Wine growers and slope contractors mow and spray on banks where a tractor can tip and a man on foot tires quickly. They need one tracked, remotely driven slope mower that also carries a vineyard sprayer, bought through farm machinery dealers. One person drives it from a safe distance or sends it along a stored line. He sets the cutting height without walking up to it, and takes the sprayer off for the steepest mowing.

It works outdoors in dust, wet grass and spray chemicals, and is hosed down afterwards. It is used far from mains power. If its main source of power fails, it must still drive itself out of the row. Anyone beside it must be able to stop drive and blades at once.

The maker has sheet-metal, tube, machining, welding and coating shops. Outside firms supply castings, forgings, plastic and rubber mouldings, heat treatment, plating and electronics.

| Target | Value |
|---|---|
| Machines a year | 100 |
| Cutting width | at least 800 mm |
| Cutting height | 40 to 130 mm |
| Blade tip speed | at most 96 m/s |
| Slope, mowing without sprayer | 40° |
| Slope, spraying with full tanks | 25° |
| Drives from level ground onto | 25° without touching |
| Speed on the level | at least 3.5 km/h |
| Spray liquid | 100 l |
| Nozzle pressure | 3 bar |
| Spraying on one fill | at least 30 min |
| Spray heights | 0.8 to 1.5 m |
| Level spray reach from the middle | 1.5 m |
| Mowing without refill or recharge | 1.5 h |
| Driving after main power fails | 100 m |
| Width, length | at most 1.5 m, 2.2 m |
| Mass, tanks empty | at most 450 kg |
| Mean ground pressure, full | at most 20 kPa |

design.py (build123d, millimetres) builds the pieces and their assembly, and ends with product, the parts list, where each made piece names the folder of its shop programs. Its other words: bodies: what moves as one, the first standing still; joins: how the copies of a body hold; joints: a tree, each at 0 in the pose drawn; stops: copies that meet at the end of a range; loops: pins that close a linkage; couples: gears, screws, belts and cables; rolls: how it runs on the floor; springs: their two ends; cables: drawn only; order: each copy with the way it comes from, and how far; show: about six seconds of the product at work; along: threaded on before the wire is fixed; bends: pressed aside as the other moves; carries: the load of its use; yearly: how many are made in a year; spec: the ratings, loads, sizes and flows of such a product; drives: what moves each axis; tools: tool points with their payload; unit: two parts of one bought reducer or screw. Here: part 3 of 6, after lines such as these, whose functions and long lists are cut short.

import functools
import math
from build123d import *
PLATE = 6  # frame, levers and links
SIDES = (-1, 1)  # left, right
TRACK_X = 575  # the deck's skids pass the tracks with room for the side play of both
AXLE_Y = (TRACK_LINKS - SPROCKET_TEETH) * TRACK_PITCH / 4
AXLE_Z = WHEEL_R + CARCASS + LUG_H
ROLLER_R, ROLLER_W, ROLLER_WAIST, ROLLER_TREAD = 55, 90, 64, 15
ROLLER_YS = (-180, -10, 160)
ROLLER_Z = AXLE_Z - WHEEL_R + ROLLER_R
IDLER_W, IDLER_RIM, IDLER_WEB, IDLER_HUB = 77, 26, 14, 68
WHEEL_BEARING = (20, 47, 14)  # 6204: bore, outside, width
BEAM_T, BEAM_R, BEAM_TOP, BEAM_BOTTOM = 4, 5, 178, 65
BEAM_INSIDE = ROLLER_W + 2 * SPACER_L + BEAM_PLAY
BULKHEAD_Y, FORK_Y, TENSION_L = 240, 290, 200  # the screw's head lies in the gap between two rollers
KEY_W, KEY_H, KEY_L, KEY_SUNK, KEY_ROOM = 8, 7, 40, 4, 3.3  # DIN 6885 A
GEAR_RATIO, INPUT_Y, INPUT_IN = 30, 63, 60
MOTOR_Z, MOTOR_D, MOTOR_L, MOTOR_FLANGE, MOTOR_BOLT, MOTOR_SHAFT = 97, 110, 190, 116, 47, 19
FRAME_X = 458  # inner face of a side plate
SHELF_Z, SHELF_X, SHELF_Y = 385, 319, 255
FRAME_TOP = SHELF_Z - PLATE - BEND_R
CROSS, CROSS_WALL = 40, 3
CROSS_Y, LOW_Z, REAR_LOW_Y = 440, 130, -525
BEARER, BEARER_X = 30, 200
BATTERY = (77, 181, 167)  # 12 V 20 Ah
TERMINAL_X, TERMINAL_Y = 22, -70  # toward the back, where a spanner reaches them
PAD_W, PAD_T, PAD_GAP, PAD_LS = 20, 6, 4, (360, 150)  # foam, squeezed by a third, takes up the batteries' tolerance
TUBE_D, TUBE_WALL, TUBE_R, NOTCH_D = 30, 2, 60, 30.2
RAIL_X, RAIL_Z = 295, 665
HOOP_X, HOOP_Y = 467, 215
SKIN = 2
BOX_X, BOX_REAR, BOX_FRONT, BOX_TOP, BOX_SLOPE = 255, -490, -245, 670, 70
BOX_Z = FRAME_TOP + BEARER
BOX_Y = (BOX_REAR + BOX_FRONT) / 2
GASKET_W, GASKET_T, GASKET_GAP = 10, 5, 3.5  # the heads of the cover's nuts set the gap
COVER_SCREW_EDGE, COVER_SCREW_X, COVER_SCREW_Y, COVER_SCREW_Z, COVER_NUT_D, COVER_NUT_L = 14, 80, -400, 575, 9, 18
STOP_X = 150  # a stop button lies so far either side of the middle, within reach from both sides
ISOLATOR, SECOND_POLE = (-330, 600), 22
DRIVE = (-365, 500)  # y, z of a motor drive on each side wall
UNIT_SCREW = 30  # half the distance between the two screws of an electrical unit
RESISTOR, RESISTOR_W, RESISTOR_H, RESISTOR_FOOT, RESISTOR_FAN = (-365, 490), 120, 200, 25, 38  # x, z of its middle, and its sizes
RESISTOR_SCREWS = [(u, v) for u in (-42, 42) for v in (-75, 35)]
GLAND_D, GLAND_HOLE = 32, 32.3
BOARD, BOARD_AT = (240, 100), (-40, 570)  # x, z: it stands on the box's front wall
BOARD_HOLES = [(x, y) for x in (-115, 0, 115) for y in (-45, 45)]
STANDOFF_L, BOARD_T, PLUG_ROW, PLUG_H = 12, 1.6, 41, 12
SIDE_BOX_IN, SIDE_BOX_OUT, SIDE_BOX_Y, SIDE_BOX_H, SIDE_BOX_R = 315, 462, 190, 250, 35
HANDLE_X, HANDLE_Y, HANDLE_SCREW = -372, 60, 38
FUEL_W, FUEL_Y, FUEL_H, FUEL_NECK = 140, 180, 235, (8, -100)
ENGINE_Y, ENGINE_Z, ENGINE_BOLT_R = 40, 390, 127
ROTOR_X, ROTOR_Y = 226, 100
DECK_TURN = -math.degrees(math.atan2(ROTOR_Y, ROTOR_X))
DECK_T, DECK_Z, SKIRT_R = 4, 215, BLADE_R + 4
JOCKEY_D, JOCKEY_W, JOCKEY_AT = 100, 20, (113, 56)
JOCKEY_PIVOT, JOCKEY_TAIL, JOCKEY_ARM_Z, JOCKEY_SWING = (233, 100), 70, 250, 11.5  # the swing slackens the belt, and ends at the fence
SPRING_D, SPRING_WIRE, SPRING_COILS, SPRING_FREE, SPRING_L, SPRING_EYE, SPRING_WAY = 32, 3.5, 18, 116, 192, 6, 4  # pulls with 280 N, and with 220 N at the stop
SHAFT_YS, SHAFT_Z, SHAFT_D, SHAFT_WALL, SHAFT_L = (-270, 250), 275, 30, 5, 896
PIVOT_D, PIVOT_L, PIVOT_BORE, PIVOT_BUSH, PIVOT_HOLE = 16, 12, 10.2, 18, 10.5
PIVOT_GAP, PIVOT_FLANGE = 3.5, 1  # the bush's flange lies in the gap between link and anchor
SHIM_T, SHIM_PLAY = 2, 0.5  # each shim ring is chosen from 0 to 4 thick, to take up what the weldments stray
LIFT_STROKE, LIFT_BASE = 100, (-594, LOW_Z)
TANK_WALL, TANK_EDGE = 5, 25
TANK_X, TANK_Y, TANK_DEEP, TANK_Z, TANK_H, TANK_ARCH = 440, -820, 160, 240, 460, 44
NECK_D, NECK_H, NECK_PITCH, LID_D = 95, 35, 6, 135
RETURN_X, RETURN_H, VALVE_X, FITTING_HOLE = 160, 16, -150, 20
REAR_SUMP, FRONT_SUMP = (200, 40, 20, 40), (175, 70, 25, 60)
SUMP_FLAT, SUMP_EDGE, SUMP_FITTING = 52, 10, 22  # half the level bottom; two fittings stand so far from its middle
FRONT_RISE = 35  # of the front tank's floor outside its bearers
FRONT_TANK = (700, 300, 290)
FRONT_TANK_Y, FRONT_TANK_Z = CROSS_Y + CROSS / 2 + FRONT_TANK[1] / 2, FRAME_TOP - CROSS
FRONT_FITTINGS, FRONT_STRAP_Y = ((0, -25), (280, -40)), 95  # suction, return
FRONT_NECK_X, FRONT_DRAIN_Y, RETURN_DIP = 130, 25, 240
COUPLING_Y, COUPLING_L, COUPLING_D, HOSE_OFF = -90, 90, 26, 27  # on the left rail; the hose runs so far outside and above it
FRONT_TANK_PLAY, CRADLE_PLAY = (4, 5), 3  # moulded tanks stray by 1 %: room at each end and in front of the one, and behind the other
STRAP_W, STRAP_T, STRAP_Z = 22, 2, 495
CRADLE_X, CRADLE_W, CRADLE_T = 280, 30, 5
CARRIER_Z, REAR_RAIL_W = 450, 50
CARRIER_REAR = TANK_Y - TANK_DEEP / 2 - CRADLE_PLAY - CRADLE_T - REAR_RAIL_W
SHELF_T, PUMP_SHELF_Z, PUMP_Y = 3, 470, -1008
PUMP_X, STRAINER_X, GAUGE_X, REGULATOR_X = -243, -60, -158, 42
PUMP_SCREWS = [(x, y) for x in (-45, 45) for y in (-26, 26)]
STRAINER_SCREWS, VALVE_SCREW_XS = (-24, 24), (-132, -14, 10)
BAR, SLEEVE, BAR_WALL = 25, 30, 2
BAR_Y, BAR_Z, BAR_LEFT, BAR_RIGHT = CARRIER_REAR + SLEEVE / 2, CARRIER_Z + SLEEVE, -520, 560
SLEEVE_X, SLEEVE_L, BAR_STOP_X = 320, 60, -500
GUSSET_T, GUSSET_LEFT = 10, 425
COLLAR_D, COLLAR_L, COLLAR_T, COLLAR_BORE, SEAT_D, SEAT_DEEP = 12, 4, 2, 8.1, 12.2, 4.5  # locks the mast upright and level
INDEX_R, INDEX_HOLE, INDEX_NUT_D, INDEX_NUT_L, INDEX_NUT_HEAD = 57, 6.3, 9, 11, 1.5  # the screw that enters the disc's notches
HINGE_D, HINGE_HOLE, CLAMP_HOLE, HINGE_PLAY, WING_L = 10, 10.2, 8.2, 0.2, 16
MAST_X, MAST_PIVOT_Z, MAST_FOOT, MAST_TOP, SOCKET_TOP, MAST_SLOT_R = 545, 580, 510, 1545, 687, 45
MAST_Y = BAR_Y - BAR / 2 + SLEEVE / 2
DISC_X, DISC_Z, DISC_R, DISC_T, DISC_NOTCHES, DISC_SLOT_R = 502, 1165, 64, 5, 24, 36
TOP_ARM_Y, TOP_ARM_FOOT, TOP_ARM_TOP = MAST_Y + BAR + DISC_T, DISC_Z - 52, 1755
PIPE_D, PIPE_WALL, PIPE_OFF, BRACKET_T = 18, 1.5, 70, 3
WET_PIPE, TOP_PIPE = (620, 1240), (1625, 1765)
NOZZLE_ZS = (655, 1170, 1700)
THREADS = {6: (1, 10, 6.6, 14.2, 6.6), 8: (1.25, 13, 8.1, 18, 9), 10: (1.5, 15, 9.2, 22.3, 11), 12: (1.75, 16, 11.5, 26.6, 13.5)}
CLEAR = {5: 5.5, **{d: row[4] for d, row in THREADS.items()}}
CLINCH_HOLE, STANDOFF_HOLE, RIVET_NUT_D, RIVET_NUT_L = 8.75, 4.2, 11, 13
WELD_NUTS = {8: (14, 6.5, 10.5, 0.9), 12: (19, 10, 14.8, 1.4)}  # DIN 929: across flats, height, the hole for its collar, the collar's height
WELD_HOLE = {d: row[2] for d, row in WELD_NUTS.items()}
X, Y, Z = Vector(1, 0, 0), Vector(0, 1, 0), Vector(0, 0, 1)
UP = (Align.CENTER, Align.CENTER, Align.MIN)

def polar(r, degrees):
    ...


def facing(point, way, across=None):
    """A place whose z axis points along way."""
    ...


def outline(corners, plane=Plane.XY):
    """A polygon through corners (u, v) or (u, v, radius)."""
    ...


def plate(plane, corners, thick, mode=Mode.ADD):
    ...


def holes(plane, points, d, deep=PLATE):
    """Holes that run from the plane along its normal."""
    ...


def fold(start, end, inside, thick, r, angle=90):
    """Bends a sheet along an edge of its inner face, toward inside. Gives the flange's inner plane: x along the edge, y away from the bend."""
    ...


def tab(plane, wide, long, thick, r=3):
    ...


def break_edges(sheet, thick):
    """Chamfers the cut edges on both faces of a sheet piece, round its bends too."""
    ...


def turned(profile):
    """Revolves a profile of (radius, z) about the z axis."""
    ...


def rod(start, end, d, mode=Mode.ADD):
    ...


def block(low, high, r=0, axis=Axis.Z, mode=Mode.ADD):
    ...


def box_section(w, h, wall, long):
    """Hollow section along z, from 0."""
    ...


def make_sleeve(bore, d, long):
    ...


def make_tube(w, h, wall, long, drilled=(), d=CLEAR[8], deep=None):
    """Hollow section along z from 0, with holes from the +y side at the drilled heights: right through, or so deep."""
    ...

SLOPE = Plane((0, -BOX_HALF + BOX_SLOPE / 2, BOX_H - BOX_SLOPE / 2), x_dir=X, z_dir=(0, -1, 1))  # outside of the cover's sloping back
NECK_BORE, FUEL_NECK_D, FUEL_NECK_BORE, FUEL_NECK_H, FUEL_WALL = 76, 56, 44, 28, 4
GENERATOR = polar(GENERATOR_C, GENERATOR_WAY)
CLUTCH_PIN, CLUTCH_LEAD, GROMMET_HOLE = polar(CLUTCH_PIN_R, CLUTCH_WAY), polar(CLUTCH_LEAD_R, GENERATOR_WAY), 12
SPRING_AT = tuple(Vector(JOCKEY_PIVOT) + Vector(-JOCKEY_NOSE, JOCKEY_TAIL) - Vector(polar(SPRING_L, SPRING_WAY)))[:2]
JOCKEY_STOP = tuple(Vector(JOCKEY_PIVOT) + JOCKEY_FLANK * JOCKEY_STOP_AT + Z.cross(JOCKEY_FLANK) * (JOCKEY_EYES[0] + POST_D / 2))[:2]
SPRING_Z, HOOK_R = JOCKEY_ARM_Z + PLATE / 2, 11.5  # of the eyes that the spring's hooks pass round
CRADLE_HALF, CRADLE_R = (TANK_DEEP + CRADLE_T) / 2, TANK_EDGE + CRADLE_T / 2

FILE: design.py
CRADLE_LINE = [(-CRADLE_HALF - CRADLE_PLAY, CARRIER_Z + BEARER / 2 - TANK_Z), (-CRADLE_HALF - CRADLE_PLAY, -CRADLE_T / 2), (CRADLE_HALF, -CRADLE_T / 2), (CRADLE_HALF, STRAP_Z + 20 - TANK_Z)]


def make_tank_cradle():
    """Flat bar bent round the tank's bottom, in the x-z plane."""
    with BuildPart() as cradle:
        with BuildLine(Plane.XZ) as path:
            FilletPolyline(*CRADLE_LINE, radius=CRADLE_R)
        with BuildSketch(Plane.XY.offset(CRADLE_LINE[0][1])):
            with Locations((CRADLE_LINE[0][0], 0)):
                Rectangle(CRADLE_T, CRADLE_W)
        sweep(path=path.line)
    return cradle.part


ELBOW_TAIL = (40, 0, 16)
VALVE_DROP = REAR_SUMP[3] + ELBOW_TAIL[2]  # from the tank's floor to the axis of the suction valve, level with the sump's elbow
GUARD_Y, VALVE_FOOT_XS = TANK_DEEP / 2 - 8, (-56, -34)
GUARD_FLANGES = ((-342, -225, 72), (-220, -95, 72), (35, 105, 42))  # left, right, length
GUARD_SLOT, GUARD_SLOT_L, GUARD_SLOT_W = (-278, -22), 80, 12


def make_valve_guard(brushed=True):
    """Welded under both cradles, round the sump; the suction valve is screwed to a flange. The origin is under the tank's middle, in the top face."""
    flange, (half, wide, *_) = Plane.XZ.offset(GUARD_Y + SHELF_T), REAR_SUMP
    with BuildPart() as guard:
        block((-350, -GUARD_Y, -SHELF_T), (CRADLE_X + 30, GUARD_Y, 0), 4)
        block((-half - 8, -wide - 8, -SHELF_T), (half + 8, wide + 8, 0), 15, mode=Mode.SUBTRACT)
        for left, right, long in GUARD_FLANGES:
            tab(fold((right, -GUARD_Y, -SHELF_T), (left, -GUARD_Y, -SHELF_T), -Z, SHELF_T, SHELF_T), right - left, long, SHELF_T, 6)
        holes(flange, [(VALVE_X, CRADLE_T - VALVE_DROP)], 34, SHELF_T)
        holes(flange, [(VALVE_X + x, CRADLE_T - VALVE_DROP) for x in VALVE_FOOT_XS], CLEAR[5], SHELF_T)
        with BuildSketch(flange):
            with Locations(GUARD_SLOT):
                SlotOverall(GUARD_SLOT_L, GUARD_SLOT_W)
        extrude(amount=SHELF_T, mode=Mode.SUBTRACT)
        if brushed:
            break_edges(guard.part, SHELF_T)
    return guard.part


def make_pump_shelf(brushed=True):
    """Welded to the rear rail; the pump hangs under its hood. The origin is in the top face, on the pump's axis."""
    left, right, front, rear = -312, 78, CARRIER_REAR - PUMP_Y - 2 * SHELF_T, -48
    with BuildPart() as shelf:
        block((left, rear, -SHELF_T), (right, front, 0))
        tab(fold((left, front, -SHELF_T), (right, front, -SHELF_T), -Z, SHELF_T, SHELF_T), right - left, 26, SHELF_T)
        tab(fold((-104, rear, -SHELF_T), (left, rear, -SHELF_T), -Z, SHELF_T, SHELF_T), -104 - left, 18, SHELF_T)
        holes(Plane.XY.offset(-SHELF_T), [(PUMP_X + u, v) for u, v in PUMP_SCREWS] + [(STRAINER_X, v) for v in STRAINER_SCREWS] + [(x, 0) for x in VALVE_SCREW_XS], CLEAR[5], SHELF_T)
        holes(Plane.XY.offset(-SHELF_T), [(GAUGE_X, 0)], 18, SHELF_T)
        if brushed:
            break_edges(shelf.part, SHELF_T)
    return shelf.part


def make_bar_sleeve():
    with BuildPart() as sleeve:
        box_section(SLEEVE, SLEEVE, BAR_WALL, SLEEVE_L)
        rod((0, 0, SLEEVE_L / 2), (0, SLEEVE, SLEEVE_L / 2), WELD_HOLE[8], Mode.SUBTRACT)
    return sleeve.part


# ---------------------------------------------------------------- spray bar


def make_crossbar():
    return make_tube(BAR, BAR, BAR_WALL, BAR_RIGHT - BAR_LEFT, [BAR_STOP_X - BAR_LEFT], CLEAR[6])


def quadrant(slot_r, thick):
    """A pivot hole, and a quarter-circle slot for an M8 clamp screw."""
    holes(Plane.XZ, [(0, 0)], 10.3, thick)
    with BuildSketch(Plane.XZ) as slot:
        SlotArc(Edge.make_circle(slot_r, start_angle=180, end_angle=270), 8.3)
    extrude(slot.sketch, thick, dir=-Y, mode=Mode.SUBTRACT)


MAST_SEATS = [(0, -MAST_SLOT_R), (-MAST_SLOT_R, 0)]


def make_mast_gusset(drilled=True):
    """The mast's pivot is the origin. The slot's ends stop the mast upright and level, just where the lock collar finds a seat."""
    left, low = GUSSET_LEFT - MAST_X, BAR_Z - BAR / 2 + 4 - MAST_PIVOT_Z
    with BuildPart() as gusset:
        plate(Plane.XZ, [(left, low), (24, low, 5), (24, 22, 15), (-50, 22, 15), (left, low + 35, 10)], GUSSET_T)
        quadrant(MAST_SLOT_R, GUSSET_T)
        if drilled:
            with Locations(*[facing((x, -GUSSET_T, z), Y) for x, z in MAST_SEATS]):
                Cylinder(SEAT_D / 2, SEAT_DEEP, align=UP, mode=Mode.SUBTRACT)
                with Locations((0, 0, SEAT_DEEP)):
                    Cone(SEAT_D / 2, 0, 0.3 * SEAT_D, align=UP, mode=Mode.SUBTRACT)
    return gusset.part


def make_lock_collar():
    """Welded under the head of the mast's wing screw; four turns draw it out of its seat."""
    r, bore = COLLAR_D / 2, COLLAR_BORE / 2
    with BuildPart() as collar:
        turned([(bore, -COLLAR_L), (r - 1, -COLLAR_L), (r, 1 - COLLAR_L), (r, 0), (10, 0), (10, COLLAR_T), (bore, COLLAR_T)])
    return collar.part


def make_pivot_tube(size, long, pivot, slot_r):
    with BuildPart() as tube:
        box_section(size, size, BAR_WALL, long)
        holes(Plane.XZ.offset(-size / 2), [(0, pivot)], HINGE_HOLE, size)
        holes(Plane.XZ.offset(-size / 2), [(0, pivot - slot_r)], CLAMP_HOLE, size)
    return tube.part


def make_mast_socket():
    return make_pivot_tube(SLEEVE, SOCKET_TOP - MAST_FOOT, MAST_PIVOT_Z - MAST_FOOT, MAST_SLOT_R)


def make_mast_post():
    return make_pivot_tube(BAR, MAST_TOP - MAST_FOOT, MAST_PIVOT_Z - MAST_FOOT, MAST_SLOT_R)


def make_top_arm():
    pivot = DISC_Z - TOP_ARM_FOOT
    with BuildPart() as arm:
        add(make_pivot_tube(BAR, TOP_ARM_TOP - TOP_ARM_FOOT, pivot, DISC_SLOT_R))
        holes(Plane.XZ, [(0, pivot + INDEX_R)], INDEX_HOLE, BAR)
        holes(Plane.XZ.offset(-BAR / 2), [(0, pivot + INDEX_R)], INDEX_NUT_D, BAR_WALL)
    return arm.part


def make_index_disc():
    """The notches are 15 degrees apart; the index screw's tip enters one and locks the top arm."""
    with BuildPart() as disc:
        with BuildSketch(Plane.XZ):
            Circle(DISC_R)
            with PolarLocations(DISC_R, DISC_NOTCHES):
                SlotOverall(24, INDEX_HOLE, mode=Mode.SUBTRACT)
        extrude(amount=DISC_T)
        quadrant(DISC_SLOT_R, DISC_T)
    return disc.part


def make_pipe_bracket():
    with BuildPart() as bracket:
        plate(Plane.XY, [(-18, -18, 5), (18, -18, 20), (PIPE_OFF + 14, -14, 12), (PIPE_OFF + 14, 14, 12), (18, 18, 20), (-18, 18, 5)], BRACKET_T)
        block((-BAR / 2 - 0.15, -BAR / 2 - 0.15, 0), (BAR / 2 + 0.15, BAR / 2 + 0.15, BRACKET_T), 2.5, mode=Mode.SUBTRACT)
        holes(Plane.XY, [(PIPE_OFF, 0)], PIPE_D + 0.3, BRACKET_T)
    return bracket.part


NOZZLE_HOLE = 7


def make_pipe(ends, nozzles):
    with BuildPart() as pipe:
        add(make_sleeve(PIPE_D - 2 * PIPE_WALL, PIPE_D, ends[1] - ends[0]))
        holes(Plane.YZ, [(0, z - ends[0]) for z in nozzles], NOZZLE_HOLE, PIPE_D)
    return pipe.part


def make_wet_pipe():
    return make_pipe(WET_PIPE, NOZZLE_ZS[:2])


def make_top_pipe():
    return make_pipe(TOP_PIPE, NOZZLE_ZS[2:])


def make_control_board():
    with BuildPart() as board:
        block((-BOARD[0] / 2, -BOARD[1] / 2, 0), (BOARD[0] / 2, BOARD[1] / 2, BOARD_T))
        holes(Plane.XY, BOARD_HOLES, 3.2, BOARD_T)
    return board.part


# ---------------------------------------------------------------- electrical units, bought


def make_battery():
    w, d, h = BATTERY
    with BuildPart() as battery:
        block((-w / 2, -d / 2, 0), (w / 2, d / 2, h))
        fillet(battery.edges(), 3)
        for side in SIDES:
            block((side * TERMINAL_X - 6, TERMINAL_Y - 6, h), (side * TERMINAL_X + 6, TERMINAL_Y + 6, h + 4))
    return battery.part


def make_battery_pad(long):
    """Drawn at its free thickness."""
    with BuildPart() as pad:
        block((-long / 2, -PAD_W / 2, -PAD_T), (long / 2, PAD_W / 2, 0))
    return pad.part


TERMINAL_H = 10
# Size, terminal studs (x, y) and plug sockets (x, y) of each cased unit
CASES = {
    "Motor drive": ((150, 100, 30), [(-58, -25), (-58, 0)], [(58, -25), (58, 25), (-58, 35)]),
    "Contactor": ((76, 50, 66), [(-20, 0), (20, 0)], [(0, 16)]),
    "Main fuse": ((84, 56, 30), [(28, 0), (-28, -14), (-28, 14)], []),
    "Battery sensor": ((84, 34, 30), [(28, 0), (-28, 0)], [(0, 0)]),
    "Brake chopper": ((90, 56, 40), [(-30, -14), (-30, 14)], [(25, 12), (25, -12)]),
    "Fuse block": ((84, 44, 30), [(s * 28, v) for v in (-11, 11) for s in SIDES], []),
    "Voltage converter": ((146, 70, 42), [(s * 58, v) for s in SIDES for v in (-16, 16)], []),
    "Radio receiver": ((76, 46, 22), [(-24, 0)], [(12, 10)]),
    "Navigation unit": ((90, 56, 30), [(-30, 0)], [(20, 14)]),
}


def make_unit(name, fins=0):
    """Two M5 holes below, terminals on top."""
    (w, d, h), studs, plugs = CASES[name]
    with BuildPart() as unit:
        block((-w / 2, -d / 2, 0), (w / 2, d / 2, h), 4)
        for k in range(fins):
            y = (k + 1) * d / (fins + 1) - d / 2
            block((-w / 4, y - 2, h - 10), (w / 4, y + 2, h), mode=Mode.SUBTRACT)
        for x, y in studs:
            rod((x, y, h), (x, y, h + TERMINAL_H), 8)
        for x, y in plugs:
            block((x - 10, y - 7, h), (x + 10, y + 7, h + TERMINAL_H), 2)
        holes(Plane.XY, [(s * UNIT_SCREW, 0) for s in SIDES], 5, 11)
    return unit.part


def make_motor_drive():
    return make_unit("Motor drive", 7)


def make_contactor():
    return make_unit("Contactor")


def make_main_fuse():
    return make_unit("Main fuse")


def make_battery_sensor():
    return make_unit("Battery sensor")


def make_brake_chopper():
    return make_unit("Brake chopper")


def make_brake_resistor():
    """An upright duct with a double wall, on four feet toward +y. The fan on top blows down through the grids, which keeps clippings out."""
    half, top, seat = RESISTOR_W / 2, RESISTOR_H / 2, RESISTOR_W / 2 + RESISTOR_FOOT
    with BuildPart() as resistor:
        block((-half, -half, -top), (half, half, top), 6)
        block((8 - half, 8 - half, -top), (half - 8, half - 8, top - RESISTOR_FAN), mode=Mode.SUBTRACT)
        holes(Plane.XY.offset(top - RESISTOR_FAN), [(0, 0)], RESISTOR_W - 16, RESISTOR_FAN)
        rod((0, 0, top - RESISTOR_FAN), (0, 0, top), 44)  # the fan's motor
        with Locations((0, 0, top - 3), (0, 0, -top)), GridLocations(9, 0, 12, 1):
            Box(2, RESISTOR_W - 8, 3, align=UP)  # finger guards
        with Locations((0, 0, 20 - top)), GridLocations(18, 0, 6, 1):
            Box(1.5, RESISTOR_W - 8, RESISTOR_H - RESISTOR_FAN - 40, align=UP)  # grids
        for x, z in RESISTOR_SCREWS:
            rod((x, half, z), (x, seat, z), 14)
        holes(Plane.XZ.offset(-seat), RESISTOR_SCREWS, 6, 14)
        block((-20, -half - 18, 20), (20, -half, 60), 3, Axis.Y)  # terminal box
    return resistor.part


def make_fuse_block():
    return make_unit("Fuse block")


def make_voltage_converter():
    return make_unit("Voltage converter", 5)


def make_radio_receiver():
    return make_unit("Radio receiver")


def make_navigation_unit():
    return make_unit("Navigation unit")


def make_panel_nut(d):
    with BuildPart() as nut:
        with BuildSketch():
            RegularPolygon(d / 2 + 3, 6, major_radius=False)
            Circle(d / 2, mode=Mode.SUBTRACT)
        extrude(amount=5)
    return nut.part


def make_stop_body():
    with BuildPart() as body:
        turned([(0, -47), (10.9, -47), (10.9, -13), (11, -13), (11, 0), (30, 0), (30, 1), (14.75, 1), (14.75, 11, 1), (9, 11), (9, 5), (0, 5)])
    return body.part


def make_stop_head():
    with BuildPart() as head:
        turned([(0, 10), (8.98, 10), (8.98, 18), (20, 18), (20, 33, 9), (0, 33)])
    return head.part


def make_antenna():
    with BuildPart() as antenna:
        turned([(0, -16), (8, -16), (8, 0), (42, 0), (42, 10), (34, 28, 16), (0, 30)])
    return antenna.part


def make_isolator():
    with BuildPart() as isolator:
        block((-22, -18, -36), (22, SECOND_POLE + 12, 0), 5)
        rod((0, 0, 0), (0, 0, 16), 22)
        block((-4, -9, 16), (4, 9, 34), 2)
        for side in SIDES:
            for y in (0, SECOND_POLE):
                rod((side * 12, y, -36), (side * 12, y, -48), 8)
    return isolator.part


def make_power_socket():
    """With the sprayer's plug in it."""
    with BuildPart() as socket:
        turned([(0, -22), (11, -22), (11, 0), (22, 0), (22, 5), (17, 5), (17, 24), (14, 24), (13, 52), (7, 62), (0, 62)])
    return socket.part


def make_gland():
    """Seats on z = 0."""
    r = GLAND_D / 2
    with BuildPart() as gland:
        turned([(0, -9), (r, -9), (r, 0), (r - 0.5, 0), (r - 0.5, 35, 4), (0, 35)])
        hexagon(36, 8.4)
        with BuildSketch(Plane.XY.offset(12)):
            RegularPolygon(18, 6, major_radius=False)  # dome nut
        extrude(amount=16)
        rod((0, 0, -9), (0, 0, 35), 21, Mode.SUBTRACT)
    return gland.part


def make_grommet():
    r = GROMMET_HOLE / 2
    with BuildPart() as grommet:
        turned([(3, -3), (r - 0.5, -3), (r + 0.8, -1), (r + 0.8, 0), (r, 0), (r, PLATE), (r + 3, PLATE), (r + 3, PLATE + 2), (3, PLATE + 2)])
    return grommet.part


def make_handle():
    end = HANDLE_SCREW + 9
    with BuildPart() as handle:
        plate(Plane.XZ.offset(-12), [(-end, 0), (18 - end, 0), (18 - end, 18, 5), (end - 18, 18, 5), (end - 18, 0), (end, 0), (end, 29, 10), (-end, 29, 10)], 24)
        holes(Plane.XY, [(s * HANDLE_SCREW, 0) for s in SIDES], 5, 11)
    return handle.part


# ---------------------------------------------------------------- liquid circuit, bought


TAIL_L = 26


def barb(start, way, d=11, long=TAIL_L):
    """A hose tail with its passage."""
    start, way = Vector(start), Vector(way)
    rod(start, start + way * long, d)
    rod(start, start + way * long, d - 4, Mode.SUBTRACT)


def make_lid(d, neck, skirt, high):
    """Vented screw lid; it seats on the neck's top at z = 0."""
    with BuildPart() as lid:
        turned([(0, 0), (neck / 2, 0), (neck / 2, -skirt), (d / 2, -skirt), (d / 2, high, 4), (0, high)])
        with PolarLocations(d / 2 + 2, 16):
            Cylinder(5, 80, mode=Mode.SUBTRACT)  # grips
        holes(Plane.XY, [(0, 0)], 2, high)
    return lid.part


def make_neck(d, bore, high):
    """Threaded filler neck; its spigot stands in the tank's hole, and its flange is spin-welded on."""
    with BuildPart() as neck:
        turned([(bore / 2 - 3, -3), (bore / 2, -3), (bore / 2, 0), (d / 2 + 5, 0), (d / 2 + 5, 4), (d / 2, 4), (d / 2, high), (d / 2 - 5, high), (d / 2 - 5, 4), (bore / 2 - 3, 4)])
    return neck.part


def make_tank_neck():
    return make_neck(NECK_D, NECK_BORE, NECK_H)


def make_fuel_neck():
    return make_neck(FUEL_NECK_D, FUEL_NECK_BORE, FUEL_NECK_H)


def make_tank_lid():
    return make_lid(LID_D, NECK_D, 24, 15)


def make_fuel_cap():
    return make_lid(70, FUEL_NECK_D, 18, 8)


def make_dip_elbow(deep, tail):
    """Its spigot stands in the tank's wall, and a dip tube, if it has one, reaches so deep."""
    tube = [(0, -deep), (7, -deep), (7, -4)] if deep else [(0, -4)]
    with BuildPart() as elbow:
        turned([*tube, (FITTING_HOLE / 2, -4), (FITTING_HOLE / 2, 0), (19, 0), (19, 4), (10, 4), (10, 27, 4), (0, 27)])
        barb((0, 0, ELBOW_TAIL[2]), X, tail, ELBOW_TAIL[0])
        rod((0, 0, tube[0][1]), (0, 0, ELBOW_TAIL[2] + 4), 9, Mode.SUBTRACT)
    return elbow.part


BOSS_L, VALVE_TAIL, VALVE_LEAD, VALVE_SEAT, PORT_D = 18, 56, -94, 30, 20.955  # G 1/2
LEVEL_BODY, LEVEL_LEAD = 16, 24


def make_outlet_boss(dip=0):
    tube = [(5, dip), (8, dip), (8, 4)] if dip else []
    bore = 5 if dip else 7
    with BuildPart() as boss:
        turned([(bore, 4), *tube, (FITTING_HOLE / 2, 4), (FITTING_HOLE / 2, 0), (20, 0), (20, -4), (16, -4), (16, -BOSS_L), (PORT_D / 2, -BOSS_L), (PORT_D / 2, -2), (bore, -2)])
    return boss.part


def make_drain_plug():
    with BuildPart() as plug:
        hexagon(27, 8)
        shank(PORT_D, 12)
    return plug.part


def make_level_switch():
    """Its probe stands in the sump, just above the outlet."""
    with BuildPart() as switch:
        hexagon(27, LEVEL_BODY)
        shank(PORT_D, 12)
        rod((0, 0, -BOSS_L - 20), (0, 0, -12), 10)
        rod((0, 0, LEVEL_BODY / 2), (0, LEVEL_LEAD, LEVEL_BODY / 2), 12)
    return switch.part


def three_way_valve():
    """Body, actuator and the tails along y. The rear tail is the common one: it is joined to the third port, or, while the actuator is fed, to the front tail."""
    rod((0, 0, -16), (0, 0, 16), 34)
    rod((0, -30, 0), (0, 30, 0), 26)
    block((VALVE_LEAD + 10, -28, -22), (-26, 28, 22), 8, Axis.X)  # actuator
    rod((VALVE_LEAD, 0, 0), (0, 0, 0), 14)
    for way in (-Y, Y):
        barb((0, 0, 0), way, long=VALVE_TAIL)

def make_tank_valve():
    """The suction valve: a hose joins its third tail to the rear tank's sump, and two screws hold its foot."""
    seat = GUARD_Y + SHELF_T
    with BuildPart() as valve:
        three_way_valve()
        rod((12, 0, 0), (30, 0, 0), 26)
        barb((0, 0, 0), X, long=VALVE_TAIL)
        block((VALVE_FOOT_XS[0] - 8, -seat, -10), (VALVE_FOOT_XS[1] + 8, -28, 10), 4, Axis.Y)
        holes(Plane.XZ.offset(seat - 11), [(x, 0) for x in VALVE_FOOT_XS], 5, 11)
    return valve.part


def make_return_valve():
    """Its third port is screwed into the boss on the rear tank, while the lid is off."""
    with BuildPart() as valve:
        three_way_valve()
        rod((0, 0, 16), (0, 0, VALVE_SEAT), 34)
        rod((0, 0, VALVE_SEAT), (0, 0, VALVE_SEAT + 12), PORT_D)
        rod((0, 0, 0), (0, 0, VALVE_SEAT + 12), 12, Mode.SUBTRACT)
    return valve.part


def make_hose_coupling():
    """Parts the rear tank's hose from the front tank's. The origin is on the axis of the rail that its clip snaps over, from +x."""
    off, end, mouth = math.hypot(HOSE_OFF, HOSE_OFF), COUPLING_L / 2, TUBE_D / 2 - 0.6
    with BuildPart() as coupling:
        rod((0, 0, -10), (0, 0, 10), TUBE_D + 5)
        block((0, -5, -10), (off, 5, 10))
        rod((0, 0, -10), (0, 0, 10), TUBE_D, Mode.SUBTRACT)
        block((-TUBE_D, -mouth, -10), (0, mouth, 10), mode=Mode.SUBTRACT)
        rod((off, 0, -end), (off, 0, end), COUPLING_D - 4)
        rod((off, 0, -end), (off, 0, -12), COUPLING_D)  # release sleeve
        for side in SIDES:
            barb((off, 0, 0), Z * side, long=end + TAIL_L)
    return coupling.part


PUMP_DROP, PUMP_HEAD_X, STRAINER_L = 47, GAUGE_X - PUMP_X, 130
SPIGOT_D, O_RING, O_RING_Z, O_RING_GROOVE = 14, (11, 2), 18, 2.7  # the ring is squeezed by a fifth


def make_pump():
    with BuildPart() as pump:
        block((-56, -35, -12), (56, 35, 0), 8)
        rod((-64, 0, -PUMP_DROP), (55, 0, -PUMP_DROP), 74)
        rod((55, 0, -PUMP_DROP), (115, 0, -PUMP_DROP), 82)
        block((115, -16, -PUMP_DROP - 16), (134, 16, -PUMP_DROP + 16), 4)  # pressure switch
        barb((PUMP_HEAD_X, 0, -PUMP_DROP - 36), -Z)
        rod((PUMP_HEAD_X, 0, -10), (PUMP_HEAD_X, 0, 24), SPIGOT_D)  # the outlet plugs into the control unit
        rod((PUMP_HEAD_X, 0, -10), (PUMP_HEAD_X, 0, 24), 7, Mode.SUBTRACT)
        add(Pos(PUMP_HEAD_X, 0, O_RING_Z - O_RING_GROOVE / 2) * make_sleeve(O_RING[0], SPIGOT_D + 1, O_RING_GROOVE), mode=Mode.SUBTRACT)
        holes(Plane.XY.offset(-11), PUMP_SCREWS, 5, 11)
    return pump.part


def make_o_ring():
    with BuildPart() as ring:
        Torus(sum(O_RING) / 2, O_RING[1] / 2)
    return ring.part


def make_strainer():
    with BuildPart() as strainer:
        turned([(0, 0), (33, 0), (33, -40), (36, -40), (36, -62), (30, -62), (27, -STRAINER_L, 14), (0, -STRAINER_L)])
        barb((30, 0, -24), X)
        barb((0, 0, -STRAINER_L), -Z)
        holes(Plane.XY.offset(-11), [(0, v) for v in STRAINER_SCREWS], 5, 11)
    return strainer.part


MANIFOLD_Z, GAUGE_Z, SECTION_X, BOOM_PORT_X, MANIFOLD_ENDS = 38, 116, -62, -104, (-178, 62)
KNOB_SEATS = [(REGULATOR_X, 74), (SECTION_X, 64)]
GAUGE_FOOT, GAUGE_THREAD = 38, 13.157  # G 1/4


def make_control_unit():
    """Manifold with the section valve, the regulator and the gauge's stem."""
    with BuildPart() as unit:
        block((-24, -14, 0), (20, 14, MANIFOLD_Z), 3)
        rod((VALVE_SCREW_XS[0], 0, 0), (VALVE_SCREW_XS[0], 0, MANIFOLD_Z), 16)  # a foot takes the outlet's thrust
        rod((MANIFOLD_ENDS[0], 0, MANIFOLD_Z), (MANIFOLD_ENDS[1], 0, MANIFOLD_Z), 28)
        rod((REGULATOR_X, 0, 2), (REGULATOR_X, 0, KNOB_SEATS[0][1]), 42)
        rod((SECTION_X, 0, 18), (SECTION_X, 0, KNOB_SEATS[1][1]), 44)
        for x, z in KNOB_SEATS:
            rod((x, 0, z), (x, 0, z + 12), 12)
        rod((GAUGE_X, 0, 6), (GAUGE_X, 0, GAUGE_Z - GAUGE_FOOT), 20)
        holes(Plane.XY.offset(6), [(GAUGE_X, 0)], SPIGOT_D + 0.1, 16)
        holes(Plane.XY.offset(GAUGE_Z - GAUGE_FOOT - 12), [(GAUGE_X, 0)], GAUGE_THREAD, 12)
        barb((MANIFOLD_ENDS[1], 0, MANIFOLD_Z), X)
        barb((BOOM_PORT_X, -10, MANIFOLD_Z), -Y, 9)
        holes(Plane.XY, [(x, 0) for x in VALVE_SCREW_XS], 5, 11)
    return unit.part


def make_control_knobs(d, high):
    with BuildPart() as knob:
        turned([(0, 0), (d / 2, 0), (d / 2, high, 7), (0, high)])
        with PolarLocations(d / 2 + 2, 10):
            Cylinder(4.5, 3 * high, mode=Mode.SUBTRACT)
        holes(Plane.XY, [(0, 0)], 12, 14)
    return knob.part


def make_gauge():
    """Its dial faces +z, and its foot points to -y."""
    with BuildPart() as gauge:
        turned([(0, -14), (31, -14), (31, 8), (33, 8), (33, 15), (28, 15), (28, 11), (3.5, 11), (3.5, 14), (0, 14)])
        block((-1, 0, 11), (1, 23, 13))  # hand
        block((-7, -GAUGE_FOOT, -7), (7, -25, 7))
        rod((0, -GAUGE_FOOT - 10, 0), (0, -GAUGE_FOOT, 0), GAUGE_THREAD)
    return gauge.part


def make_lashing_strap(corners):
    """Webbing round the corners (u, v, radius), with its cam buckle on the last side."""
    (ua, va, _), (ub, vb, _) = corners[-1], corners[0]
    with BuildPart() as strap:
        with BuildSketch():
            add(outline(corners))
            offset(amount=STRAP_T)
            add(outline(corners), mode=Mode.SUBTRACT)
        extrude(amount=STRAP_W / 2, both=True)
        block(((ua + ub) / 2 + 110, va, -STRAP_W / 2 - 3), ((ua + ub) / 2 + 155, va + 12, STRAP_W / 2 + 3), 2, Axis.Y)
    return strap.part


def make_rear_strap():
    half, leg = TANK_DEEP / 2, CRADLE_X + CRADLE_W / 2 + 1
    left = [(-leg, half + CRADLE_T, 1), (-TANK_X, half, TANK_EDGE), (-TANK_X, -half, TANK_EDGE)]
    return make_lashing_strap([*left, *[(-u, v, r) for u, v, r in left[::-1]]])


def make_front_strap():
    half = FRONT_TANK[0] / 2
    left = [(-half, FRONT_TANK[2], 40), (-half, FRONT_RISE + 5, 40), (-BEARER_X - BEARER / 2, -BEARER, 3)]
    return make_lashing_strap([*left, *[(-u, v, r) for u, v, r in left[::-1]]])


NOZZLE_EAR, TIP_X = -21, 46


def make_nozzle_body():
    """A slit collar round the pipe; an anti-drip valve lies behind, the bayonet cap in front."""
    with BuildPart() as body:
        rod((0, 0, -14), (0, 0, 14), 30)
        rod((-32, 0, 0), (38, 0, 0), 22)
        rod((-38, 0, 0), (-24, 0, 0), 28)
        rod((32, 0, 0), (52, 0, 0), 30)
        block((36, -4, -22), (50, 4, 22), 2, Axis.X)
        block((-4, NOZZLE_EAR - 6, -7), (7, 0, 7), 3, Axis.X)
        block((-0.6, NOZZLE_EAR - 6, -14), (0.6, 0, 14), mode=Mode.SUBTRACT)
        holes(Plane.YZ.offset(-4), [(NOZZLE_EAR, 0)], CLEAR[5], 4)
        holes(Plane.YZ, [(NOZZLE_EAR, 0)], 5, 7)
        rod((0, 0, -14), (0, 0, 14), PIPE_D, Mode.SUBTRACT)
        rod((0, 0, 0), (52, 0, 0), NOZZLE_HOLE, Mode.SUBTRACT)
        rod((TIP_X, 0, 0), (TIP_X + 3, 0, 0), 19, Mode.SUBTRACT)
        rod((TIP_X, 0, 0), (52, 0, 0), 16, Mode.SUBTRACT)
    return body.part


def make_nozzle_tip():
    with BuildPart() as tip:
        turned([(3.5, 0), (9.5, 0), (9.5, 3), (8, 3), (8, 16), (4, 26), (0.6, 26), (0.6, 23), (3.5, 18)])
    return tip.part


def make_pipe_fitting(tail=True):
    """Press fitting on a pipe's end at z = 0: a hose tail, or a blind cap."""
    with BuildPart() as fitting:
        turned([(0, 0), (PIPE_D / 2, 0), (PIPE_D / 2, -14), (12, -14), (12, 6, 2), (0, 6)])
        if tail:
            barb((0, 0, 0), Z, 9, 24)
    return fitting.part


# ---------------------------------------------------------------- standard parts


def hexagon(across, high):
    with BuildSketch() as head:
        RegularPolygon(across / 2, 6, major_radius=False)
    extrude(head.sketch, high)


def shank(d, long):
    turned([(0, 0), (d / 2, 0), (d / 2, 0.1 * d - long), (0.4 * d, -long), (0, -long)])


@functools.cache
def make_flange_bolt(d, long):
    _, across, high, flange, _ = THREADS[d]
    with BuildPart() as bolt:
        hexagon(across, high)
        turned([(0, 0), (flange / 2, 0), (flange / 2, 0.15 * d), (across / 2 - 0.5, 0.3 * d), (0, 0.3 * d)])
        shank(d, long)
    return bolt.part


@functools.cache
def make_flange_nut(d):
    _, across, _, flange, _ = THREADS[d]
    with BuildPart() as nut:
        hexagon(18 if d == 12 else across, d)
        turned([(0, 0), (flange / 2 - 0.2, 0), (flange / 2 - 0.2, 0.15 * d), (across / 2 - 0.5, 0.3 * d), (0, 0.3 * d)])
        holes(Plane.XY, [(0, 0)], d, d)
    return nut.part


def make_hex_nut(d, across, high):
    with BuildPart() as nut:
        hexagon(across, high)
        holes(Plane.XY, [(0, 0)], d, high)
    return nut.part


def make_weld_nut(d):
    """DIN 929: the collar centres it in its hole."""
    across, high, hole, collar = WELD_NUTS[d]
    with BuildPart() as nut:
        hexagon(across, high)
        rod((0, 0, -collar), (0, 0, 0), hole - 0.1)
        holes(Plane.XY.offset(-collar), [(0, 0)], d, collar + high)
    return nut.part


def make_square_nut(d, across, high):
    """DIN 928 weld nut, which has no collar."""
    with BuildPart() as nut:
        Box(across, across, high, align=UP)
        holes(Plane.XY, [(0, 0)], d, high)
    return nut.part


def make_tension_screw():
    with BuildPart() as screw:
        hexagon(24, 10)
        shank(16, TENSION_L)
    return screw.part


@functools.cache
def make_screw(d, long, head, high, edge):
    """Socket screw; a large edge radius gives a button head."""
    with BuildPart() as screw:
        turned([(0, 0), (head / 2, 0), (head / 2, high, edge), (0, high)])
        shank(d, long)
        with BuildSketch(Plane.XY.offset(high)):
            RegularPolygon(0.32 * d, 6, major_radius=False)
        extrude(amount=-0.55 * high, mode=Mode.SUBTRACT)
    return screw.part


def make_shoulder_screw(d, long, thread_l):
    """ISO 7379: the shoulder seats on z = 0, and the thread is one size under it."""
    head, top = d / 2 + 3, long + d / 2 + 2
    with BuildPart() as screw:
        turned([(0, 0), (d / 2 - 0.02, 0), (d / 2 - 0.02, long), (head, long), (head, top, 0.8), (0, top)])
        shank(d - 2, thread_l)
        with BuildSketch(Plane.XY.offset(top)):
            RegularPolygon(d / 4, 6, major_radius=False)
        extrude(amount=-5, mode=Mode.SUBTRACT)
    return screw.part


def make_bush(bore, d, long, flange, thick):
    """Drawn 0.04 over its H7 hole, with the bore that it has once pressed in."""
    with BuildPart() as bush:
        turned([(bore / 2 + 0.02, thick), (flange / 2, thick), (flange / 2, 0), (d / 2 + 0.02, 0), (d / 2 + 0.02, thick - long + 0.6), (d / 2 - 0.3, thick - long), (bore / 2 + 0.02, thick - long)])
    return bush.part


def make_ring(bearing, outer):
    bore, d, wide = bearing
    split = round(bore + 0.32 * (d - bore), 1)
    return make_sleeve(split + 0.1, d, wide) if outer else make_sleeve(bore, split, wide)


def make_key():
    with BuildPart() as key:
        with BuildSketch(Plane.YZ):
            SlotOverall(KEY_L, KEY_W, rotation=90)
        extrude(amount=KEY_H)
    return key.part


CLEVIS_L, CLEVIS_GROOVE, CLIP_T = 33, 28.2, 1


def make_clevis_pin():
    groove = [(5, -CLEVIS_GROOVE), (4, -CLEVIS_GROOVE), (4, -CLEVIS_GROOVE - CLIP_T - 0.05), (5, -CLEVIS_GROOVE - CLIP_T - 0.05)]
    with BuildPart() as pin:
        turned([(0, 3), (7, 3), (8, 2), (8, 0), (5, 0), *groove, (5, 1 - CLEVIS_L), (4.2, -CLEVIS_L), (0, -CLEVIS_L)])
    return pin.part


def make_e_clip():
    with BuildPart() as clip:
        add(make_sleeve(8, 16, CLIP_T))
        block((-9, -3.25, 0), (0, 3.25, CLIP_T), mode=Mode.SUBTRACT)
    return clip.part


def make_clinch_nut():
    with BuildPart() as nut:
        turned([(3, -0.9), (4.35, -0.9), (4.35, 0), (5.5, 0), (5.5, 4), (3, 4)])
    return nut.part


def make_star_knob(d, thread, stud):
    with BuildPart() as knob:
        Cylinder(0.22 * d, 0.35 * d, align=UP)
        with BuildSketch(Plane.XY.offset(0.35 * d)):
            Circle(d / 2)
            with PolarLocations(0.58 * d, 7):
                Circle(0.16 * d, mode=Mode.SUBTRACT)
        extrude(amount=0.28 * d)
        shank(thread, stud)
    return knob.part


def make_wing_screw(long, d=8):
    """DIN 316."""
    k = {6: 0.83, 8: 1}[d]
    with BuildPart() as screw:
        Cone(8 * k, 6.25 * k, 10 * k, align=UP)
        plate(Plane.XZ.offset(-2 * k), [tuple(k * v for v in c) for c in ((-6, 2), (6, 2), (25, 20, 5), (8, 20, 4), (0, 9), (-8, 20, 4), (-25, 20, 5))], 4 * k)
        shank(d, long)
    return screw.part


def make_rivet_nut():
    """At its set length, without the bulge and the countersunk rim"""
    r = RIVET_NUT_D / 2
    with BuildPart() as nut:
        turned([(4, 0), (r, 0), (r, RIVET_NUT_L), (4.5, RIVET_NUT_L), (4.5, 8), (4, 8)])
    return nut.part


def make_index_nut():
    """At its set length, without the bulge"""
    r, neck = INDEX_NUT_D / 2, 6.5 - INDEX_NUT_L
    with BuildPart() as nut:
        turned([(3, -INDEX_NUT_L), (r, -INDEX_NUT_L), (r, 0), (6.5, 0), (6.5, INDEX_NUT_HEAD), (3.6, INDEX_NUT_HEAD), (3.6, neck), (3, neck)])
    return nut.part


def make_cover_nut():
    """Closed at its end, and at its set length, without the bulge"""
    r, floor = COVER_NUT_D / 2, 3 - COVER_NUT_L
    with BuildPart() as nut:
        turned([(0, -COVER_NUT_L), (r, -COVER_NUT_L), (r, 0), (6.5, 0), (6.5, GASKET_GAP), (3.5, GASKET_GAP), (3.5, -3), (3, -3), (3, floor - 1), (0, floor - 1)])
    return nut.part


def make_tube_plug():
    inside = BAR / 2 - BAR_WALL + 0.02
    with BuildPart() as plug:
        block((-BAR / 2, -BAR / 2, 0), (BAR / 2, BAR / 2, 4), 3)
        block((-inside, -inside, -12), (inside, inside, 0), 1)
    return plug.part


# ---------------------------------------------------------------- places

HANDS, ENDS = {-1: "left", 1: "right"}, ("rear", "front")
DECK = Pos(0, ENGINE_Y, 0) * Rot(0, 0, DECK_TURN)
DECK_HALVES = {side: DECK * Rot(0, 0, 90 - 90 * side) for side in SIDES}
ROTORS = {side: Vector(side * ROTOR_X, ENGINE_Y - side * ROTOR_Y, 0) for side in SIDES}
JOCKEYS, JOCKEY_PIVOTS, JOCKEY_STOPS = ({side: (half * Pos(*spot, z)).position for side, half in DECK_HALVES.items()} for spot, z in ((JOCKEY_AT, JOCKEY_ARM_Z), (JOCKEY_PIVOT, DECK_Z), (JOCKEY_STOP, DECK_Z)))
SPRINGS = {side: half * facing((*SPRING_AT, SPRING_Z), Vector(polar(1, SPRING_WAY)), Z) for side, half in DECK_HALVES.items()}  # the hooks stand upright
ENGINE = Vector(0, ENGINE_Y, ENGINE_Z)
GENERATOR_AT = ENGINE + Vector(GENERATOR)
MOTORS = {side: Vector(side * (FRAME_X - INPUT_IN), INPUT_Y - AXLE_Y, AXLE_Z + MOTOR_Z) for side in SIDES}
ROLLERS = [(f"{HANDS[s]} roller {k + 1}", s, Vector(s * TRACK_X, y, ROLLER_Z), ROLLER_W) for s in SIDES for k, y in enumerate(ROLLER_YS)]
IDLERS = [(f"{HANDS[s]} idler", s, Vector(s * TRACK_X, AXLE_Y, AXLE_Z), IDLER_W) for s in SIDES]
WHEELS = ROLLERS + IDLERS
ROCKERS = dict(zip(("rear rocker", "front rocker"), SHAFT_YS))
LIFT_FOOT = Vector(0, *LIFT_BASE)
CAGE_FEET = [(Vector(s * x, e * y, z), s) for x, y, z in ((RAIL_X, CROSS_Y, FRAME_TOP), (HOOP_X, HOOP_Y, SHELF_Z)) for s in SIDES for e in SIDES]
BOX = Pos(0, BOX_Y, BOX_Z)
STOPS = [BOX * SLOPE.location * Pos(s * STOP_X, 0, 0) for s in SIDES]
DRIVES = {side: facing((side * (BOX_X - SKIN), *DRIVE), X * -side, -Y) for side in SIDES}
FLOOR_Z = BOX_Z + SKIN
BOARD_PLACE = facing((BOARD_AT[0], BOX_FRONT - STANDOFF_L, BOARD_AT[1]), -Y)
RESISTOR_BRACKET = Vector(RESISTOR[0], CROSS_Y - CROSS / 2 - 10, RESISTOR[1])
RESISTOR_AT = RESISTOR_BRACKET - Y * (PLATE + RESISTOR_FOOT + RESISTOR_W / 2)
TOOLBOX = Vector(-SIDE_BOX_OUT, 0, SHELF_Z)
FUEL = Vector(SIDE_BOX_OUT - FUEL_W / 2, 0, SHELF_Z)
REAR_TANK, FRONT_TANK_AT = Vector(0, TANK_Y, TANK_Z), Vector(0, FRONT_TANK_Y, FRONT_TANK_Z)
TANK_TOPS = (REAR_TANK + Z * TANK_H, FRONT_TANK_AT + Vector(FRONT_NECK_X, 0, FRONT_TANK[2]))
RETURN_BOSS = REAR_TANK + Vector(RETURN_X, 0, TANK_H + RETURN_H)
SUCTION_VALVE, RETURN_VALVE = REAR_TANK + Vector(VALVE_X, 0, -VALVE_DROP), RETURN_BOSS + Z * (BOSS_L + VALVE_SEAT)
SUMP_ELBOW, LEVEL_BOSS = (REAR_TANK + Vector(s * SUMP_FITTING, 0, -REAR_SUMP[3]) for s in SIDES)
DRAIN_BOSS = FRONT_TANK_AT + Vector(0, FRONT_DRAIN_Y, -FRONT_SUMP[3])
FRONT_ELBOWS = [FRONT_TANK_AT + Vector(x, y, FRONT_TANK[2]) for x, y in FRONT_FITTINGS]
PUMP_SHELF = Vector(0, PUMP_Y, PUMP_SHELF_Z)
MAST_PIVOT, ARM_PIVOT = Vector(MAST_X, BAR_Y - BAR / 2, MAST_PIVOT_Z), Vector(DISC_X, TOP_ARM_Y - BAR / 2, DISC_Z)
MAST_LOCK, ARM_LOCK = MAST_PIVOT - Y * GUSSET_T - Z * MAST_SLOT_R, ARM_PIVOT + Y * BAR + Z * INDEX_R
WET_AT, TOP_AT = Vector(MAST_X + PIPE_OFF, MAST_Y, 0), Vector(DISC_X + PIPE_OFF, TOP_ARM_Y, 0)
NOZZLES = [at + Z * z for at, z in zip((WET_AT, WET_AT, TOP_AT), NOZZLE_ZS)]


def plate_x(side, inner):
    """Where a flat piece starts whose inner face lies so far from the middle, on that side."""
    return inner if side > 0 else -inner - PLATE


FIXINGS = []  # small parts: use, piece, body, place, the way it comes from, how far


def fix(use, piece, body, point, way, travel, across=None):
    FIXINGS.append((use, piece, body, facing(point, way, across), Vector(way), travel))


def bolt(use, d, long, point, way, grip=None, body="frame"):
    """A flange bolt whose head faces along way; with grip, a nut lies that far behind it."""
    fix(use, f"Bolt M{d}x{long}", body, point, way, long + 2)
    if grip:
        fix(use, f"Nut M{d}", body, Vector(point) - Vector(way) * grip, -Vector(way), long - grip + 2)


def frame_bolt(use, long, point, grip):
    """An M8 bolt from above, into a nut that is welded under the frame."""
    bolt(use, 8, long, point, Z)
    fix(f"{use} weld nuts", "Weld nut", "frame", Vector(point) - Z * grip, -Z, 10)


def end_bolt(use, d, long, point, way, body):
    thick = WASHERS[d][2]
    fix(use, f"Washer M{d}", body, point, way, 10)
    bolt(use, d, long, Vector(point) + Vector(way) * thick, way, body=body)


def pivot(use, point, way, anchor, link, welded=False):
    """A bolt clamps a sleeve to the anchor's plate; the link's bush turns on the sleeve, beside a shim ring under the bolt's head."""
    fix(f"{use} bush", "Pivot bush", link, Vector(point) + way * PIVOT_GAP, -way, 10)
    fix(use, "Pivot sleeve", anchor, point, way, 150)
    fix(use, "Pivot shim", anchor, Vector(point) + way * (PIVOT_L - SHIM_T), way, 150)
    fix(use, "Bolt M10x30", anchor, Vector(point) + way * PIVOT_L, way, 150)
    fix(f"{use} nuts" if welded else use, "Square nut" if welded else "Nut M10", anchor, Vector(point) - way * PLATE, -way, 14)


def places(piece):
    return [place for _, name, _, place, _, _ in FIXINGS if name == piece]


WASHERS = {8: (8.4, 21, 4), 10: (11, 34, 3), 12: (13.5, 44, 4)}
for body, side, centre, wide in WHEELS:
    for end in SIDES:
        seat = centre + X * end * (wide / 2 - WHEEL_BEARING[2])
        fix(f"{body} bearing {end}", "Wheel bearing outer", body, seat, X * end, 30)
        fix(f"{body} bearing {end}", "Wheel bearing inner", "frame", seat, X * end, 30)
        fix(f"{body} spacers", "Axle spacer", "frame", centre + X * end * wide / 2, X * end, 10)
        bolt(f"{HANDS[side]} axles", 12, 25 if wide == ROLLER_W else 30, centre + X * end * (BEAM_INSIDE / 2 + BEAM_T), X * end)
